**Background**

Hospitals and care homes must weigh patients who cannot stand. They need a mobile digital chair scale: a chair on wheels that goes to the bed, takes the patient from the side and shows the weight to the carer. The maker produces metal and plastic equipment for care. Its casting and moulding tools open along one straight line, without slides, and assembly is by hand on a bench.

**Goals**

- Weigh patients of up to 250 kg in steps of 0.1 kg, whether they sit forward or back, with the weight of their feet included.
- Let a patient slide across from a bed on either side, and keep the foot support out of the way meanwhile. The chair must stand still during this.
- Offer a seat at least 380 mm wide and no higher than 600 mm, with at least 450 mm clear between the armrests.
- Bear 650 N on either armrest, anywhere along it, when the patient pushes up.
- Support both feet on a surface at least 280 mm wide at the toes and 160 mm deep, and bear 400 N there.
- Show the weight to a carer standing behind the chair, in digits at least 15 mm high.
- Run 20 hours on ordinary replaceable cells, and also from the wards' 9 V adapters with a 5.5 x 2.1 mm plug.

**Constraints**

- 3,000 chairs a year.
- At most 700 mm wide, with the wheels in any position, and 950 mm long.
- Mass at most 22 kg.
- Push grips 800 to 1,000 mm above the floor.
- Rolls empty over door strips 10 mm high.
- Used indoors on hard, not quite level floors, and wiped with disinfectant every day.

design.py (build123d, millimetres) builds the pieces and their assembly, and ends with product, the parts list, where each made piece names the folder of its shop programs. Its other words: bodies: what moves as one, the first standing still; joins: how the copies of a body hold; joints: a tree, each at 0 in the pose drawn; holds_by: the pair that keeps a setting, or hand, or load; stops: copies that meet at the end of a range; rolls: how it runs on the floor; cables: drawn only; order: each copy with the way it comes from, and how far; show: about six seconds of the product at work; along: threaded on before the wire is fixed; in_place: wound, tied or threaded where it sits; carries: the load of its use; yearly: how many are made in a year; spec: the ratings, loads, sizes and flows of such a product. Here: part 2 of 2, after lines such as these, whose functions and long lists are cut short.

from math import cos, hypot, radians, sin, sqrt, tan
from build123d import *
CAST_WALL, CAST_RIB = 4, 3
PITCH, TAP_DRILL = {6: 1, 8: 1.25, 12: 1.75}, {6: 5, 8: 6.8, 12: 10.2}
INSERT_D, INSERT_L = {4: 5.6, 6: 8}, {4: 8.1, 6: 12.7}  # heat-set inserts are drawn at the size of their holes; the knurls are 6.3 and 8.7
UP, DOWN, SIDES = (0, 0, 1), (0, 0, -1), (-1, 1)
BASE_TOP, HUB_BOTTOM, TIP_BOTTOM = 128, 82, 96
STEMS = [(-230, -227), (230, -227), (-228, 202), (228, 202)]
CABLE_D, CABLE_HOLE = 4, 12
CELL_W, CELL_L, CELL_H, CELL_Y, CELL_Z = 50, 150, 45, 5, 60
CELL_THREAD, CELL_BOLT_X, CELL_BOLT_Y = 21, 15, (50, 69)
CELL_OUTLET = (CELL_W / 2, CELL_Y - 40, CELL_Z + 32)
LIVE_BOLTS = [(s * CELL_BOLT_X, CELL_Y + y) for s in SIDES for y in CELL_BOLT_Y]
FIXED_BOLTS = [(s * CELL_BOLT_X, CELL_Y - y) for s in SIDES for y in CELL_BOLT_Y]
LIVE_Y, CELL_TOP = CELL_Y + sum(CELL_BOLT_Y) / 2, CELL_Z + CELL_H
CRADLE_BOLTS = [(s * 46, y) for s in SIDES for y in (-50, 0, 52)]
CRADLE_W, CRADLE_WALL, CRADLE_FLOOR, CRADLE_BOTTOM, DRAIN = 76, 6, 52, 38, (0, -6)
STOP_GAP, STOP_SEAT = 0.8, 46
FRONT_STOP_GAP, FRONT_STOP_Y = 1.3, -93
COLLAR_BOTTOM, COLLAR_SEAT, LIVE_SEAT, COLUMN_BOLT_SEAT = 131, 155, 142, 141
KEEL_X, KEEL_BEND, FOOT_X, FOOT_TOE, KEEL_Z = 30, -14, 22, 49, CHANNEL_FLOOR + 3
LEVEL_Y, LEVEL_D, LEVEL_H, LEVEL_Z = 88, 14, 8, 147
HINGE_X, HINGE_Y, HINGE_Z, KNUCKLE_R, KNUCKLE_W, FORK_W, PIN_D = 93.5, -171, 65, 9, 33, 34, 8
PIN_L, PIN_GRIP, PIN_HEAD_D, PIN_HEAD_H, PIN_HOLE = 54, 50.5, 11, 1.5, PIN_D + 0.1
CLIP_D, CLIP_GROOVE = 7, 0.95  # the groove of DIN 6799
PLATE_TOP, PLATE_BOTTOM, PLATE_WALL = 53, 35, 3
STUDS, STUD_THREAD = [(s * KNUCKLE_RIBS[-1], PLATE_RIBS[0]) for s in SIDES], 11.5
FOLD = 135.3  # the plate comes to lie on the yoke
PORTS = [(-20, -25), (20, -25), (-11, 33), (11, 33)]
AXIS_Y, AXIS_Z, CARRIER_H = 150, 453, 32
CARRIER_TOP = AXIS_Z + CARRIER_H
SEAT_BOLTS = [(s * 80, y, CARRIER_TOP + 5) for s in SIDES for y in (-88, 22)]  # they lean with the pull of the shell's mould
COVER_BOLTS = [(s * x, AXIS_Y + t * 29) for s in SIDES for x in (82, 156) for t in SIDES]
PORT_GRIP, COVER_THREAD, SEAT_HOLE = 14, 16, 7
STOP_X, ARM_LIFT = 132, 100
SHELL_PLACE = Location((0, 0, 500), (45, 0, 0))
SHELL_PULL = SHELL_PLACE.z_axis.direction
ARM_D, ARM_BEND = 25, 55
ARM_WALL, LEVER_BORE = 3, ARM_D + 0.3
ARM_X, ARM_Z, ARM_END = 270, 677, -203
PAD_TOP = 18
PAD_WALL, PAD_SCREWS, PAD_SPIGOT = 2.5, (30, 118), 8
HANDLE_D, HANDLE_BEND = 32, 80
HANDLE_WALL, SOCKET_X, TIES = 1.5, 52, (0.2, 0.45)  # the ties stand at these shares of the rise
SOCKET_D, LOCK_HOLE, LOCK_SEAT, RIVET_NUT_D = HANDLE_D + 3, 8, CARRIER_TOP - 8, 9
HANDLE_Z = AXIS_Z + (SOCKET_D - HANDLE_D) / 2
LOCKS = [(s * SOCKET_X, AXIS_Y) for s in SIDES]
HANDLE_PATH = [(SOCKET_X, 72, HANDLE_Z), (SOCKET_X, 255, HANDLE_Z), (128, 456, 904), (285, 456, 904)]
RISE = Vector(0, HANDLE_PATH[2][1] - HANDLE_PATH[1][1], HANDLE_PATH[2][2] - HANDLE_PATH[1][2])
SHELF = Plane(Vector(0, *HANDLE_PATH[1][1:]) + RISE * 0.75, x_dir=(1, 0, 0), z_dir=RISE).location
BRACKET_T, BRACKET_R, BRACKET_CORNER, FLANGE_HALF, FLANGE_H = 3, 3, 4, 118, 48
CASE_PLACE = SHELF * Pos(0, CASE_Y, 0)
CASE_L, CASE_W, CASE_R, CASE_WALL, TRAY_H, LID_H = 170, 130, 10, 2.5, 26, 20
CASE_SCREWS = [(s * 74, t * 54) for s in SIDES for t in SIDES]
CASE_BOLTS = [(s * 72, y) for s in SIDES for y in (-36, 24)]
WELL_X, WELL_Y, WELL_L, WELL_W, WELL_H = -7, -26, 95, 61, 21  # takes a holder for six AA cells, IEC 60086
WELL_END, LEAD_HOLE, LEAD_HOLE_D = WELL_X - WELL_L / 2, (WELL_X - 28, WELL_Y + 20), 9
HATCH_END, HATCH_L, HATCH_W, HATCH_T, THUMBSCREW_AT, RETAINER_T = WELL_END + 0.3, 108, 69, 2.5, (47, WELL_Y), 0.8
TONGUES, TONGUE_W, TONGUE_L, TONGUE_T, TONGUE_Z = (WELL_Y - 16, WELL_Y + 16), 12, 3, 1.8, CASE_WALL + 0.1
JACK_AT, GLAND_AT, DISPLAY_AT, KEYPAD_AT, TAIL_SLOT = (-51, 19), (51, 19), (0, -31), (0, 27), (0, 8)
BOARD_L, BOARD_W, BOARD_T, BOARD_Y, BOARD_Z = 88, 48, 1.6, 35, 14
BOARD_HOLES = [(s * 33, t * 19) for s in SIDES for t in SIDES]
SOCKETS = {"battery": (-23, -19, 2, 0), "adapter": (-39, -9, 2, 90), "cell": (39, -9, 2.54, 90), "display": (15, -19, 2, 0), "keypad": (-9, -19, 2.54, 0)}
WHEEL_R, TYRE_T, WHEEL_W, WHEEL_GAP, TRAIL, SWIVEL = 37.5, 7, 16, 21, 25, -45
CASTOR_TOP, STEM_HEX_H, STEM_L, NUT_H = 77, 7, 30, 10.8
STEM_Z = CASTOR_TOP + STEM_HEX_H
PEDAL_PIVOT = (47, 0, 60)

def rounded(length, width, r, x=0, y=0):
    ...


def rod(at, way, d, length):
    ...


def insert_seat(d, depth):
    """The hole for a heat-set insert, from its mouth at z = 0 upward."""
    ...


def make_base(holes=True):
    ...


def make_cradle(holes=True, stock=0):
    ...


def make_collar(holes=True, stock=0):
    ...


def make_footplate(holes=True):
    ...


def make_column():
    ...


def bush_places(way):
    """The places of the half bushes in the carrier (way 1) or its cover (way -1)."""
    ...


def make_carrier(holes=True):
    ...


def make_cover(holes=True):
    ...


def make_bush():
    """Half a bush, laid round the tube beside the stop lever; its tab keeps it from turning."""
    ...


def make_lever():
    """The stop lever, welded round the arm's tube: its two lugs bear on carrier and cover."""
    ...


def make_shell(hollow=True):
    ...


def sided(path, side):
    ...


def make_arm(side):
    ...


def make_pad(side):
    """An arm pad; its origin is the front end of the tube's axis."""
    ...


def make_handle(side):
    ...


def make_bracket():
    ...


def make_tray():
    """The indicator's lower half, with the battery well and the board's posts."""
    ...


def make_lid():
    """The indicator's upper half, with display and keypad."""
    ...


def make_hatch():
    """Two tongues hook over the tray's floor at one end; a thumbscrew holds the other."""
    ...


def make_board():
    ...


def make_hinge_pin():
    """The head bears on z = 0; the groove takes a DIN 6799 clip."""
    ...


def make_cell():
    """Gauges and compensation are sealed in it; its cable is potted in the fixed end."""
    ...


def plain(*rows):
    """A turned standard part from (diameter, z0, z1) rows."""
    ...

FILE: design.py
def make_castor_body():
    with BuildPart() as body:
        with BuildSketch(Plane.XZ) as side:
            with Locations((TRAIL, WHEEL_R)):
                Circle(WHEEL_R - 3)
            Polygon((-10, 28), (45, 28), (45, 66), (25, 75), (-10, 75), align=None)
        extrude(amount=WHEEL_GAP / 2 - 0.5, both=True)
        add(rod((0, 0, 28), UP, 31, CASTOR_TOP - 28))
        fillet(body.edges().group_by(Axis.Z)[-1], 1.5)
        add([rod((TRAIL, s * (WHEEL_GAP / 2 - 0.5), WHEEL_R), (0, s, 0), 2 * WHEEL_R + 2, 30) for s in SIDES], mode=Mode.SUBTRACT)
        add([rod((TRAIL, -20, WHEEL_R), (0, 1, 0), 8.1, 40), rod((0, 0, CASTOR_TOP), DOWN, 12.1, 24)], mode=Mode.SUBTRACT)
        with Locations(Vector(PEDAL_PIVOT) + (8, 0, 5)):
            Box(30, 12.4, 28, mode=Mode.SUBTRACT)
        add(rod(Vector(PEDAL_PIVOT) - (0, 15, 0), (0, 1, 0), 4.1, 30), mode=Mode.SUBTRACT)
    return body.part


def make_castor_pedal():
    with BuildPart() as pedal:
        with BuildSketch(Plane.XY.offset(8)):
            RectangleRounded(24, 25, 7)
        extrude(amount=4)
        with Locations((0, 0, 12)), GridLocations(3.6, 0, 5, 1):
            Box(1.6, 17, 1.6)
        with BuildSketch(Plane.XZ):
            Polygon((-27, -3), (-19, -4), (-4, 9), (-14, 11), (-27, 5), align=None)
        extrude(amount=6, both=True)
        add(rod((-23, -9, 0), (0, 1, 0), 4, 18))
    return Pos(23, 0, 0) * pedal.part


def make_castor_wheels():
    with BuildPart() as wheels:
        add(rod((0, -WHEEL_GAP / 2, 0), (0, 1, 0), 8, WHEEL_GAP))
        add([rod((0, s * WHEEL_GAP / 2, 0), (0, s, 0), 2 * (WHEEL_R - TYRE_T), WHEEL_W + 1) for s in SIDES])
        chamfer([e for k in (0, -1) for e in wheels.edges().group_by(Axis.Y)[k]], 1)
        add([rod((0, s * (WHEEL_GAP / 2 + WHEEL_W + 1), 0), (0, -s, 0), 22, 0.5) for s in SIDES], mode=Mode.SUBTRACT)
    return wheels.part


def make_castor_tyre():
    with BuildPart() as tyre:
        with BuildSketch() as section:
            with Locations((WHEEL_R - TYRE_T / 2, 0)):
                Rectangle(TYRE_T, WHEEL_W)
            fillet(section.vertices().group_by(Axis.X)[-1], 5)
        revolve(axis=Axis.Y)
    return tyre.part


def hexagon(across, z0, z1):
    with BuildPart() as part:
        with BuildSketch(Plane.XY.offset(z0)):
            RegularPolygon(across / 2, 6, major_radius=False)
        extrude(amount=z1 - z0)
    return part.part


def make_cap_screw(d, length):
    head, key = {6: (10, 5), 8: (13, 6)}[d]
    return plain((d, -length, 0), (head, 0, d)) - hexagon(key, d / 2, d)


def make_pan_screw(d, length, head, height):
    with BuildPart() as screw:
        add(plain((d, -length, 0), (head, 0, height)))
        fillet(screw.edges().group_by(Axis.Z)[-1], height / 2)
        with Locations((0, 0, height)):
            Box(d, 0.8, height, mode=Mode.SUBTRACT)
            Box(0.8, d, height, mode=Mode.SUBTRACT)
    return screw.part


def make_nut(d, across, height):
    return hexagon(across, 0, height) - plain((d, 0, height))


def make_ring(bore, d, z0, z1):
    return plain((d, z0, z1)) - plain((bore, z0, z1))


def make_clip():
    return make_ring(CLIP_D, 14, 0, 0.9) - Pos(0, 5, 0) * Box(6, 10, 2)


def make_plug(d, wall):
    bore = d - 2 * wall  # the ribs, 0.6 larger when free, are drawn folded to the bore
    with BuildPart() as plug:
        add(plain((d, 0, 3), (bore - 3, -14, 0), *[(bore, z, z + 0.8) for z in (-12, -8, -4)]))
        fillet(plug.edges().group_by(Axis.Z)[-1], 2)
        add(plain((bore - 6, -14, 0)), mode=Mode.SUBTRACT)
    return plug.part


def make_set_screw(length):
    return plain((8, -length, 0)) - hexagon(4, -5, 0)


def make_insert(d):
    return insert_seat(d, INSERT_L[d]).mirror(Plane.XY) - plain((d, -INSERT_L[d], 0))


def make_thumbscrew():
    with BuildPart() as screw:
        add(plain((4, -10, 0), (8, 0, 6), (16, 6, 9.5)))
        with Locations((0, 0, 8)), PolarLocations(8.2, 24):
            Cylinder(0.6, 4, mode=Mode.SUBTRACT)
    return screw.part


def make_tie():
    """A cable tie round the handle tube, on the z axis, and the cell cable."""
    with BuildPart() as tie:
        with BuildSketch():
            Circle(HANDLE_D / 2 + 1)
            with Locations((TIED_AT, 0)):
                Circle(CABLE_D / 2 + 1)
            with Locations((-HANDLE_D / 2 - 2.5, 0)):
                Rectangle(4, 5)
            Circle(HANDLE_D / 2, mode=Mode.SUBTRACT)
            with Locations((TIED_AT - 0.1, 0)):
                Circle(CABLE_D / 2 + 0.1, mode=Mode.SUBTRACT)
        extrude(amount=1.8, both=True)
    return tie.part


def make_grommet():
    return plain((CABLE_HOLE + 2, -1.5, 0), (CABLE_HOLE, 0, CAST_WALL), (CABLE_HOLE + 2, CAST_WALL, CAST_WALL + 1.5)) - plain((CABLE_D, -2, 6))


def make_holder():
    with BuildPart() as holder:
        Box(93, 58, 13, align=(Align.CENTER, Align.CENTER, Align.MAX))
        with Locations((0, 0, -1.5)), GridLocations(AA_PITCH, 0, 6, 1):
            Box(14.9, AA_L, 13, align=(Align.CENTER, Align.CENTER, Align.MAX), mode=Mode.SUBTRACT)
    return holder.part


def make_keypad():
    with BuildPart() as keypad:
        extrude(rounded(96, 50, 4), 0.8)
        with BuildSketch(Plane.XY.offset(0.8)), GridLocations(18, 20, 5, 2):
            RectangleRounded(13, 13, 3)
        extrude(amount=0.6)
    return keypad.part


def slab(length, width, height):
    return Solid.make_box(length, width, height, Plane((-length / 2, -width / 2, 0)))


def at(x, y, z, way=UP):
    return Plane((x, y, z), z_dir=way).location


def numbered(name, *numbers):
    return [f"{name}-{n}" for n in numbers]


def every(name, count):
    return numbered(name, *range(1, count + 1))


AA_PITCH, AA_L = 15.3, 50.3
CASTORS = [Pos(x, y, 0) * Rot(0, 0, SWIVEL) for x, y in STEMS]
TIED_AT, SLOPE = (HANDLE_D + CABLE_D) / 2, Vector(HANDLE_PATH[2]) - Vector(HANDLE_PATH[1])
TIE_PLACES = [Plane(Vector(HANDLE_PATH[1]) + SLOPE * share, SLOPE.cross(Vector(0, 1, 0)), SLOPE).location for share in TIES]
PIN_X, CASE_TOP = 118.7, TRAY_H + LID_H
LEVER_WAY = (0, cos(radians(ARM_LIFT / 2)), sin(radians(ARM_LIFT / 2)))
RIVET_NUT_TOP = HANDLE_Z + sqrt(HANDLE_D**2 - RIVET_NUT_D**2) / 2

if __name__ == "__main__":
    castor_stem = plain((12, CASTOR_TOP - 24, STEM_Z + STEM_L)) + hexagon(24, CASTOR_TOP, STEM_Z)
    castor_body, castor_wheels, castor_tyre, castor_pedal = make_castor_body(), make_castor_wheels(), make_castor_tyre(), make_castor_pedal()
    bush, hinge_pin, case_screw = make_bush(), make_hinge_pin(), make_pan_screw(2.9, 9.5, 5.5, 2.4)
    assembly = Compound(children=[
        Location() * make_base(),  # Base-1
        *[place * castor_stem for place in CASTORS],  # Castor stem
        *[place * castor_body for place in CASTORS],  # Castor body
        *[place * Pos(TRAIL, 0, WHEEL_R) * castor_wheels for place in CASTORS],  # Castor wheels
        *[place * Pos(TRAIL, s * (WHEEL_GAP + WHEEL_W) / 2, WHEEL_R) * castor_tyre for place in CASTORS for s in SIDES],  # Castor tyre
        *[place * Pos(PEDAL_PIVOT) * castor_pedal for place in CASTORS],  # Castor pedal
        *[at(*p, TIP_BOTTOM - NUT_H) * make_nut(12, 18, NUT_H) for p in STEMS],  # Levelling nut
        Location() * make_cradle(),  # Cradle-1
        *[at(*p, HUB_BOTTOM - CRADLE_WALL, DOWN) * make_cap_screw(8, 25) for p in CRADLE_BOLTS],  # Cradle screw

        *[at(*p, CRADLE_FLOOR, DOWN) * make_cap_screw(8, 25) for p in FIXED_BOLTS],  # Cradle screw
        at(0, LIVE_Y, CELL_Z - STOP_GAP - 25, DOWN) * make_set_screw(25),  # Overload screw-1
        at(0, FRONT_STOP_Y, KEEL_Z - FRONT_STOP_GAP - 40, DOWN) * make_set_screw(40),  # Front overload screw-1
        *[at(0, y, z, DOWN) * make_nut(8, 13, 6.8) for y, z in ((LIVE_Y, STOP_SEAT), (FRONT_STOP_Y, HUB_BOTTOM))],  # Lock nut
        Location() * make_cell(),  # Load cell-1
        Location() * make_collar(),  # Collar-1
        *[at(*p, LIVE_SEAT) * make_cap_screw(8, 55) for p in LIVE_BOLTS],  # Cell screw
        *[at(*p, LIVE_SEAT + 8) * (plain((14.8, 0, 2)) + hexagon(6, -3, 0)) for p in LIVE_BOLTS],  # Well cap
        at(0, LEVEL_Y, LEVEL_Z) * plain((LEVEL_D, 0, LEVEL_H)),  # Bubble level-1
        Location() * make_footplate(),  # Footplate-1
        *[at(s * PIN_X, HINGE_Y, HINGE_Z, (s, 0, 0)) * hinge_pin for s in SIDES],  # Hinge pin
        *[Plane((s * (PIN_X - PIN_GRIP), HINGE_Y, HINGE_Z), x_dir=(0, 0, s), z_dir=(-s, 0, 0)).location * make_clip() for s in SIDES],  # Pin clip
        *[at(*p, PLATE_BOTTOM, DOWN) * plain((6, -10, 0), (15, 0, 20)) for p in STUDS],  # Stud
        *[at(*p, -SHELL_PULL) * make_insert(6) for p in SEAT_BOLTS],  # Insert M6
        Pos(0, 0, COLLAR_SEAT) * make_column(),  # Column-1
        *[at(*p, COLUMN_BOLT_SEAT, DOWN) * make_cap_screw(8, 35) for p in PORTS],  # Column screw
        *[at(*p, AXIS_Z + PORT_GRIP) * make_cap_screw(8, 35) for p in PORTS],  # Column screw
        Location() * make_carrier(),  # Carrier-1
        *[Pos(0, 0, z - CAST_WALL) * make_grommet() for z in (COLLAR_SEAT, CARRIER_TOP)],  # Grommet
        Location() * make_cover(),  # Carrier cover-1
        *[at(*p, AXIS_Z - CARRIER_H, DOWN) * make_cap_screw(6, 45) for p in COVER_BOLTS],  # Cover screw
        SHELL_PLACE * make_shell(),  # Seat shell-1
        *[at(*(Vector(p) - SHELL_PULL * CAST_WALL), -SHELL_PULL) * make_cap_screw(6, 16) for p in SEAT_BOLTS],  # Seat screw
        Location() * make_arm(-1),  # Left arm-1
        Location() * make_arm(1),  # Right arm-1
        *[place * bush for way in (1, -1) for place in bush_places(way)],  # Arm bush
        *[Plane((s * STOP_X, AXIS_Y, AXIS_Z), LEVER_WAY, (1, 0, 0)).location * make_lever() for s in SIDES],  # Stop lever
        Pos(-ARM_X, ARM_END, ARM_Z) * make_pad(-1),  # Left pad-1
        Pos(ARM_X, ARM_END, ARM_Z) * make_pad(1),  # Right pad-1
        *[at(s * ARM_X, ARM_END + y, ARM_Z - ARM_D / 2, DOWN) * make_pan_screw(3.5, 13, 6.6, 2.9) for s in SIDES for y in PAD_SCREWS],  # Pad screw
        *[at(s * ARM_X, ARM_END, ARM_Z, (0, -1, 0)) * make_plug(ARM_D, ARM_WALL) for s in SIDES],  # Arm plug
        Location() * make_handle(-1),  # Left handle-1
        Location() * make_handle(1),  # Right handle-1
        *[at(*sided(HANDLE_PATH, s)[-1], (s, 0, 0)) * make_plug(HANDLE_D, HANDLE_WALL) for s in SIDES],  # Handle plug
        *[at(*sided(HANDLE_PATH, s)[0], (0, -1, 0)) * make_plug(HANDLE_D, HANDLE_WALL) for s in SIDES],  # Handle plug
        *[at(*p, RIVET_NUT_TOP) * make_ring(6, RIVET_NUT_D, -12, 0) for p in LOCKS],  # Rivet nut
        *[at(*p, LOCK_SEAT) * make_ring(6.4, 12, 0, 1.6) for p in LOCKS],  # Handle washer
        *[at(*p, LOCK_SEAT + 1.6) * make_cap_screw(6, 20) for p in LOCKS],  # Handle screw
        *[place * make_tie() for place in TIE_PLACES],  # Cable tie
        SHELF * make_bracket(),  # Indicator bracket-1
        CASE_PLACE * make_tray(),  # Indicator tray-1
        CASE_PLACE * make_lid(),  # Indicator lid-1
        CASE_PLACE * make_hatch(),  # Battery cover-1
        CASE_PLACE * Pos(0, BOARD_Y, BOARD_Z) * make_board(),  # Board-1
        *[CASE_PLACE * at(*p, TRAY_H - CASE_WALL, DOWN) * case_screw for p in CASE_SCREWS],  # Case screw
        *[CASE_PLACE * at(x, BOARD_Y + y, BOARD_Z + BOARD_T) * case_screw for x, y in BOARD_HOLES],  # Case screw
        *[CASE_PLACE * at(*p, 0, DOWN) * make_insert(4) for p in CASE_BOLTS],  # Insert M4
        *[CASE_PLACE * at(*p, -BRACKET_T, DOWN) * make_pan_screw(4, 10, 8, 3.1) for p in CASE_BOLTS],  # Bracket screw
        *[CASE_PLACE * at(*THUMBSCREW_AT, RETAINER_T, DOWN) * make_insert(4)],  # Insert M4
        CASE_PLACE * at(*THUMBSCREW_AT, 0) * make_ring(4, 8, 0, RETAINER_T),  # Retaining washer-1
        CASE_PLACE * at(*THUMBSCREW_AT, -HATCH_T, DOWN) * make_thumbscrew(),  # Battery cover screw-1
        CASE_PLACE * Pos(WELL_X, WELL_Y, WELL_H) * make_holder(),  # Battery holder-1
        *[CASE_PLACE * at(WELL_X + (k - 2.5) * AA_PITCH, WELL_Y - (-1) ** k * AA_L / 2, WELL_H - 8.65, (0, (-1) ** k, 0)) * plain((14.3, 0, 49.1), (5.1, 49.1, AA_L)) for k in range(6)],  # AA cell
        CASE_PLACE * Pos(*DISPLAY_AT, CASE_TOP - CASE_WALL - 6) * slab(104, 42, 6),  # Display-1
        CASE_PLACE * Pos(*KEYPAD_AT, CASE_TOP) * make_keypad(),  # Keypad-1
        CASE_PLACE * Pos(*DISPLAY_AT, CASE_TOP) * extrude(rounded(104, 42, 4), 0.5),  # Display window-1
        CASE_PLACE * at(*JACK_AT, 0, DOWN) * (plain((6.5, -13, -8), (8, -8, 0), (10, 0, 2)) - plain((5.6, -8, 2))),  # Adapter socket-1
        CASE_PLACE * at(*JACK_AT, CASE_WALL) * make_nut(8, 13, 4),  # Socket nut-1
        CASE_PLACE * at(*GLAND_AT, 0, DOWN) * (plain((12, -8, 5.5), (16.7, 5.5, 22)) + hexagon(15, 0, 3.5) - plain((5, -8, 22))),  # Cable gland-1
        CASE_PLACE * at(*GLAND_AT, CASE_WALL) * Rot(0, 0, 30) * make_nut(12, 18, 6),  # Gland nut-1
    ])

WHITE, GREY, DARK = "#e4e5e3 paint", "#7b8a92 paint", "#3c3f42 plastic"
CASTOR = "twin-wheel castor 75 mm with brake, 110 kg rolling, 220 kg standing, stem M12 x 30 class 8.8 with hexagon"


def made(folder, material, finish):
    return {"folder": folder, "material": material, "finish": finish}


def put(copies, way, travel):
    return {"put": [copies] if isinstance(copies, str) else copies, "from": list(way), "travel": travel}


def group(name, first, *steps):
    return {"group": name, "steps": [{"put": [first]}, *steps]}


def castor(k):
    return [f"Castor stem-{k}", f"Castor body-{k}", f"Castor wheels-{k}", f"Castor pedal-{k}", *numbered("Castor tyre", 2 * k - 1, 2 * k)]


def in_case(x, y, z):
    return (CASE_PLACE * Pos(x, y, z)).position


def socket(name, pin=1):
    """The way of a wire down into a socket of the board."""
    x, y, pitch, angle = SOCKETS[name]
    p = Vector(x, BOARD_Y + y) + Vector(pitch * (pin - 1), 0).rotate(Axis.Z, angle)
    return [in_case(p.X, p.Y, BOARD_Z + z) for z in (15, BOARD_T + 3)]


def thread(male, d, start, end):
    return {"male": male, "d": d, "pitch": {**PITCH, 4: 0.7}[d], "from": start, "to": end}


def lead(d, finish, *points):
    """A cable through these points of the frame."""
    points = [Vector(p) for p in points]
    ways = [(b - a).normalized() for a, b in zip(points[:1] + points, points[1:] + points[-1:])]
    return {"d": d, "finish": finish, "through": [["frame", p, way] for p, way in zip(points, ways)]}


CASE_UP, CASE_DOWN = RISE.normalized(), -RISE.normalized()
TRAILING = Vector(cos(radians(SWIVEL)), sin(radians(SWIVEL)), 0)
AXLE = Vector(UP).cross(TRAILING)
ARMS = [("Left", -1, 1), ("Right", 1, 2)]

product = {
    "name": "Mobile digital chair scale",
    "yearly": 3000,
    "pieces": {
        "Base": made("base", "aluminium A380", WHITE),
        "Cradle": made("cradle", "aluminium A380", WHITE) | {"threads": [thread(False, 8, [0, LIVE_Y, STOP_SEAT], [0, LIVE_Y, CRADLE_FLOOR + CRADLE_WALL])]},
        "Collar": made("collar", "aluminium A380", GREY),
        "Footplate": made("footplate", "aluminium A380", GREY),
        "Hinge pin": made("hinge_pin", "stainless steel 304", "stainless steel"),
        "Column": made("column", "aluminium 6063-T6", WHITE),
        "Carrier": made("carrier", "aluminium A380", WHITE),
        "Carrier cover": made("carrier_cover", "aluminium A380", WHITE),
        "Seat shell": made("seat_shell", "PP-GF30", "#66747a plastic"),
        "Left arm": made("left_arm", "structural steel S355", WHITE),
        "Right arm": made("right_arm", "structural steel S355", WHITE),
        "Stop lever": made("stop_lever", "structural steel S355", WHITE),
        "Arm bush": made("arm_bush", "acetal (POM)", "white plastic"),
        "Left pad": made("left_pad", "ABS", "#8b979f plastic"),
        "Right pad": made("right_pad", "ABS", "#8b979f plastic"),
        "Left handle": made("left_handle", "mild steel S235", WHITE),
        "Right handle": made("right_handle", "mild steel S235", WHITE),
        "Indicator bracket": made("indicator_bracket", "mild steel S235", WHITE),
        "Indicator tray": made("indicator_tray", "ABS", "#e4e5e3 plastic"),
        "Indicator lid": made("indicator_lid", "ABS", "#e4e5e3 plastic"),
        "Battery cover": made("battery_cover", "ABS", "#e4e5e3 plastic"),
        "Board": made("board", "FR4", "green"),
        "Load cell": {"bought": "single-point load cell 500 kg, OIML C3, 2 mV/V, 350 ohm, temperature compensated, corner trimmed, sealed IP67, 150 x 50 x 45, with 2 m of cable",
                      "material": "aluminium", "finish": "anodised aluminium", "grams": 750,
                      "threads": [thread(False, 8, [*p, z], [*p, z + way * CELL_THREAD]) for bolts, z, way in ((LIVE_BOLTS, CELL_TOP, -1), (FIXED_BOLTS, CELL_Z, 1)) for p in bolts]},
        # each castor is one bought unit, drawn without the insides of its brake and swivel
        "Castor stem": {"bought": CASTOR, "material": "bolt steel 23MnB4", "finish": "#77797a paint", "grams": 90, "threads": [thread(True, 12, [0, 0, STEM_Z], [0, 0, STEM_Z + STEM_L])]},
        "Castor body": {"bought": CASTOR, "material": "PA6", "finish": "#c9c8c0 plastic", "grams": 70},
        "Castor wheels": {"bought": CASTOR, "material": "PA6", "finish": "#dedcd2 plastic", "grams": 70},
        "Castor tyre": {"bought": CASTOR, "material": "TPU", "finish": "#4a4d4f plastic", "grams": 25},
        "Castor pedal": {"bought": CASTOR, "material": "PA6", "finish": "#5d6164 plastic", "grams": 6},
        "Levelling nut": {"bought": "ISO4032 M12"},
        # the cap screws carry a patch of thread locker, which their names leave out
        "Cradle screw": {"bought": "ISO4762 M8x25"},
        "Cell screw": {"bought": "ISO4762 M8x55"},
        # the cap, 15 across when free, is drawn squeezed into its well
        "Well cap": {"bought": "soft cover cap 15 x 2 for socket screw M8, with peg for its 6 mm hexagon", "material": "LDPE", "finish": "#7b8a92 plastic", "grams": 0.4},
        "Column screw": {"bought": "ISO4762 M8x35"},
        "Handle screw": {"bought": "ISO4762 M6x20"},
        "Handle washer": {"bought": "ISO7089 M6"},
        # the rivet nut is drawn without the bulge that setting raises under the tube's wall
        "Rivet nut": {"bought": "blind rivet nut M6, flush head, knurled, hole 9", "material": "cold-heading steel C10C", "finish": "zinc steel", "grams": 3,
                      "threads": [thread(False, 6, [0, 0, 0], [0, 0, -12])]},
        "Cover screw": {"bought": "ISO4762 M6x45"},
        "Seat screw": {"bought": "ISO4762 M6x16"},
        "Overload screw": {"bought": "ISO4026 M8x25"},
        "Front overload screw": {"bought": "ISO4026 M8x40"},
        "Lock nut": {"bought": "ISO4032 M8"},
        "Pin clip": {"bought": "DIN6799 7"},
        **{f"Insert M{d}": {"bought": f"knurled heat-set insert M{d} x {length}, for hole {INSERT_D[d]}", "material": "brass C360", "finish": "brass",
                            "threads": [thread(False, d, [0, 0, 0], [0, 0, -length])]} for d, length in INSERT_L.items()},
        "Pad screw": {"bought": "TAPPING 3.5x13"},
        "Case screw": {"bought": "TAPPING 2.9x9.5"},
        "Bracket screw": {"bought": "ISO7045 M4x10"},
        "Battery cover screw": {"bought": "knurled thumbscrew DIN 464 M4 x 10", "material": "stainless steel 303", "finish": "stainless steel", "grams": 8,
                                "threads": [thread(True, 4, [0, 0, 0], [0, 0, -10])]},
        "Retaining washer": {"bought": "nylon retaining washer M4, which grips the thread", "material": "PA6", "finish": "white plastic", "grams": 0.1},
        "Stud": {"bought": "rubber buffer 15 x 20, stud M6 x 10", "material": "rubber", "finish": "black rubber", "grams": 10, "threads": [thread(True, 6, [0, 0, 0], [0, 0, -10])]},
        "Arm plug": {"bought": "ribbed tube plug for tube 25 x 3", "material": "LDPE", "finish": "#8b979f plastic", "grams": 3},
        "Handle plug": {"bought": "ribbed tube plug for tube 32 x 1.5", "material": "LDPE", "finish": "#8b979f plastic", "grams": 4},
        "Cable tie": {"bought": "cable tie 3.6 x 150", "material": "PA6", "finish": "white plastic", "grams": 0.6},
        "Grommet": {"bought": "rubber grommet, hole 12, panel 4, gripping a cable of 4", "material": "rubber", "finish": "black rubber", "grams": 1},
        "Bubble level": {"bought": "bull's-eye level 14 x 8", "material": "acrylic", "finish": "#cfe6a0 plastic", "grams": 2},
        "Battery holder": {"bought": "battery holder 6 x AA with spring contacts and leads", "material": "ABS", "finish": "black plastic", "grams": 25},
        "AA cell": {"bought": "CELL AA"},
        "Display": {"bought": "LCD module, 5 digits of 19 mm, with driver and LED backlight, 5 V 0.1 W", "finish": "#a9c4a0 plastic", "grams": 40},
        "Keypad": {"bought": "self-adhesive membrane keypad, 9 keys and on/off, tail with 8-way socket at 2.54", "material": "PET", "finish": DARK, "grams": 6},
        "Display window": {"bought": "self-adhesive clear polyester window 104 x 42", "material": "PET", "finish": "clear", "grams": 3},
        "Adapter socket": {"bought": "JACK 5.5x2.1"},
        "Socket nut": {"bought": "ISO4035 M8x1"},
        "Cable gland": {"bought": "GLAND M12"},
        "Gland nut": {"bought": "ISO4035 M12x1.5"},
    },
    "bodies": {
        "frame": ["Base-1"],
        "footplate": ["Footplate-1", *every("Stud", 2)],
        **{f"{name} arm": [f"{name} arm-1", f"{name} pad-1", f"Stop lever-{k}", f"Arm plug-{k}", *numbered("Pad screw", 2 * k - 1, 2 * k)] for name, _, k in ARMS},
        **{f"castor {k}": [f"Castor body-{k}"] for k in range(1, 5)},
        **{f"wheels {k}": [f"Castor wheels-{k}", *castor(k)[-2:]] for k in range(1, 5)},
        **{f"pedal {k}": [f"Castor pedal-{k}"] for k in range(1, 5)},
    },
    "joins": [
        ["Bubble level-1", "Collar-1", "glue"],
        *[[f"Well cap-{k}", f"Cell screw-{k}", "press"] for k in range(1, 5)],
        *[[f"Stop lever-{k}", f"{name} arm-1", "weld"] for name, _, k in ARMS],  # MIG, a fillet of 3 all round on both sides
        *[[f"Rivet nut-{k}", f"{name} handle-1", "crimp"] for name, _, k in ARMS],
        *[[f"Arm plug-{k}", f"{name} arm-1", "press"] for name, _, k in ARMS],
        *[[copy, f"{name} handle-1", "press"] for name, _, k in ARMS for copy in numbered("Handle plug", k, k + 2)],
        *[["Indicator bracket-1", f"{name} handle-1", "weld"] for name, _, _ in ARMS],  # MIG, in the flare between tube and flange
        *[[copy, "Right handle-1", "tie"] for copy in every("Cable tie", 2)],
        # the inserts are melted in hot, not pressed cold
        *[[copy, "Seat shell-1", "press"] for copy in every("Insert M6", 4)],
        *[[copy, "Indicator tray-1", "press"] for copy in every("Insert M4", 5)],
        ["Battery holder-1", "Indicator tray-1", "glue"],
        ["Display-1", "Indicator lid-1", "glue"],
        ["Keypad-1", "Indicator lid-1", "glue"],
        ["Display window-1", "Indicator lid-1", "glue"],
    ],
    "joints": [
        {"name": "fold", "type": "hinge", "on": "frame", "moves": "footplate", "at": [0, HINGE_Y, HINGE_Z], "axis": [-1, 0, 0], "range": [0, FOLD]},
        *[{"name": f"{name} lift", "type": "hinge", "on": "frame", "moves": f"{name} arm", "at": [s * STOP_X, AXIS_Y, AXIS_Z], "axis": [-1, 0, 0], "range": [0, ARM_LIFT]} for name, s, _ in ARMS],
        *[{"name": f"swivel {k}", "type": "hinge", "on": "frame", "moves": f"castor {k}", "at": [*p, CASTOR_TOP], "axis": UP} for k, p in enumerate(STEMS, 1)],
        *[{"name": f"wheel {k}", "type": "hinge", "on": f"castor {k}", "moves": f"wheels {k}", "at": (place * Pos(TRAIL, 0, WHEEL_R)).position, "axis": AXLE} for k, place in enumerate(CASTORS, 1)],
        *[{"name": f"brake {k}", "type": "hinge", "on": f"castor {k}", "moves": f"pedal {k}", "at": (place * Pos(PEDAL_PIVOT)).position, "axis": AXLE, "range": [0, 25],
           "holds_by": [f"Castor pedal-{k}", f"Castor body-{k}"]} for k, place in enumerate(CASTORS, 1)],
    ],
    "stops": [
        *[{"joint": "fold", "at": angle, "between": ["Footplate-1", "Collar-1"]} for angle in (0, FOLD)],
        *[{"joint": f"{name} lift", "at": angle, "between": [f"Stop lever-{k}", "Carrier-1"]} for name, _, k in ARMS for angle in (0, ARM_LIFT)],
    ],
    "cables": [
        # the cell's own cable: a slack loop, up the column, over the carrier, up the right handle to the board's screw terminal; its cores and shield are drawn as one
        lead(CABLE_D, "grey plastic", Vector(CELL_OUTLET) + (2, 0, 0), (30, -22, CELL_TOP - 14), (29, 0, CELL_TOP - 8), (24, 4, CELL_TOP + 3.5), (8, 1, CELL_TOP + 8),
             *[(0, 0, z) for z in (BASE_TOP, COLLAR_SEAT, CARRIER_TOP - 12, CARRIER_TOP + 1)], (0, 10, CARRIER_TOP + 6),
             *[(0, y, CARRIER_TOP + 3) for y in range(30, 240, 40)], *[(place * Pos(TIED_AT, 0, z)).position for place in TIE_PLACES for z in (-20, 0, 20)],
             *[in_case(*GLAND_AT, z) for z in (-45, -24, 10, 24)], *socket("cell", 3)),
        *[lead(1.2, colour, *points, *socket(name, pin)) for pin, s, colour in ((1, -1, "red plastic"), (2, 1, "black plastic")) for name, points in (
            ("battery", [in_case(LEAD_HOLE[0] + s, LEAD_HOLE[1], z) for z in (WELL_H, WELL_H + 8)]),
            ("adapter", [in_case(JACK_AT[0], JACK_AT[1] + 2 * s, z) for z in (13, 26)]))],
        lead(3, "grey plastic", in_case(25, DISPLAY_AT[1] + 21, CASE_TOP - 6), *socket("display", 3.5)),  # six cores, drawn as one
        lead(2, "grey plastic", in_case(*TAIL_SLOT, CASE_TOP), in_case(*TAIL_SLOT, CASE_TOP - 5), *socket("keypad", 4.5)),  # a flat tail of eight tracks, drawn round
    ],
    "rolls": {"along": TRAILING, "wheels": [[f"wheel {k}", f"Castor tyre-{2 * k}"] for k in range(1, 5)]},
    "order": [
        {"put": ["Base-1"]},
        *[step for k in range(1, 5) for step in ({"group": f"castor {k}", "steps": [{"put": castor(k)}, put(f"Levelling nut-{k}", UP, 25)]}, put(f"@castor {k}", DOWN, 25))],

        group("cell", "Load cell-1", put("Cradle-1", DOWN, 30), put(numbered("Cradle screw", 7, 8, 9, 10), DOWN, 45), put("Overload screw-1", DOWN, 30), put("Lock nut-1", DOWN, 20)),
        put("@cell", DOWN, 60),
        put([*every("Cradle screw", 6), "Front overload screw-1"], DOWN, 50),
        put("Lock nut-2", DOWN, 20),

        group("column", "Collar-1", put("Grommet-1", UP, 10), put("Column-1", UP, 20), put(every("Column screw", 4), DOWN, 70), put("Bubble level-1", UP, 15)),
        put("@column", UP, 90),
        put(every("Cell screw", 4), UP, 70),
        put(every("Well cap", 4), UP, 15),
        group("footplate", "Footplate-1", put(every("Stud", 2), DOWN, 15)),
        put("@footplate", (0, -1, 0), 50),
        *[step for _, s, k in ARMS for step in (put(f"Hinge pin-{k}", (s, 0, 0), 60), put(f"Pin clip-{k}", (0, -1, 0), 20))],
        *[group(f"{name} arm", f"{name} arm-1", put(f"Stop lever-{k}", (-s, 0, 0), 55), put(f"Arm plug-{k}", (0, -1, 0), 20), put(f"{name} pad-1", UP, 30),
                put(numbered("Pad screw", 2 * k - 1, 2 * k), DOWN, 20)) for name, s, k in ARMS],
        # built upside down on the bench, so that bushes and arms lie in the open saddles
        group("carrier", "Carrier-1", put(every("Arm bush", 4), DOWN, 35), put("@Left arm", DOWN, 50), put("@Right arm", DOWN, 50), put(numbered("Arm bush", 5, 6, 7, 8), DOWN, 35),
              put("Carrier cover-1", DOWN, 40), put(every("Cover screw", 8), DOWN, 50)),
        put("@carrier", UP, 20),
        put([*numbered("Column screw", 5, 6, 7, 8), "Grommet-2"], UP, 60),
        group("indicator", "Indicator tray-1", put(every("Insert M4", 5), CASE_DOWN, 15), put(["Adapter socket-1", "Cable gland-1", "Battery holder-1"], CASE_DOWN, 25),
              put(["Socket nut-1", "Gland nut-1"], CASE_UP, 35), put("Board-1", CASE_UP, 20), put(numbered("Case screw", 5, 6, 7, 8), CASE_UP, 25)),
        group("handles", "Indicator bracket-1", put("Left handle-1", (-1, 0, 0), 60), put("Right handle-1", (1, 0, 0), 60), put(every("Rivet nut", 2), UP, 20),
              put("Handle plug-1", (-1, 0, 0), 20), put("Handle plug-2", (1, 0, 0), 20), put(numbered("Handle plug", 3, 4), (0, -1, 0), 20),
              put("@indicator", CASE_UP, 40), put(every("Bracket screw", 4), CASE_DOWN, 15)),
        put("@handles", (0, 1, 0), 130),
        put(every("Handle washer", 2), UP, 15),
        put(every("Handle screw", 2), UP, 30),
        # the cell's cable is drawn through the gland and screwed to its terminal before the lid goes on
        {"put": every("Cable tie", 2), "in_place": "tied"},
        group("lid", "Indicator lid-1", put(["Keypad-1", "Display window-1"], CASE_UP, 25), put("Display-1", CASE_DOWN, 30)),
        put("@lid", CASE_UP, 20),
        put(every("Case screw", 4), CASE_DOWN, 40),
        put([*every("AA cell", 6), "Retaining washer-1"], CASE_DOWN, 25),
        {"put": ["Battery cover-1"], "path": [(TONGUE_L + 0.5, 0, 0), CASE_DOWN * 15]},
        put("Battery cover screw-1", CASE_DOWN, 15),
        group("seat", "Seat shell-1", put(every("Insert M6", 4), -SHELL_PULL, 15)),
        put("@seat", UP, 60),
        put(every("Seat screw", 4), -SHELL_PULL, 120),
    ],
    "show": [
        {"move": {"roll": 200}, "seconds": 1},
        {"move": {f"brake {k}": 25 for k in range(1, 5)}, "seconds": 0.5},
        {"move": {"fold": FOLD, "Left lift": ARM_LIFT, "Right lift": ARM_LIFT}, "seconds": 2},
        {"move": {"fold": 0, "Left lift": 0, "Right lift": 0}, "seconds": 2},
        {"light": True, "seconds": 1},
    ],
    "carries": [{"on": ["Seat shell-1"], "newtons": 2943}],  # the load is on the seat alone, though the piece named includes the back
    "spec": {"volts": 9, "watts": 0.5, "run_hours": 25,
             "loads": [{"on": "Seat shell-1", "newtons": 2943, "way": DOWN, "at": [0, 15, 510]}, {"on": "Seat shell-1", "newtons": 400, "way": [0, 1, 0], "at": [0, 236, 790]},
                       {"on": "Footplate-1", "newtons": 500, "way": DOWN, "at": [0, -280, PLATE_TOP]}, {"on": "Right pad-1", "newtons": 750, "way": DOWN, "at": [ARM_X, -130, ARM_Z + PAD_TOP]}]},
}
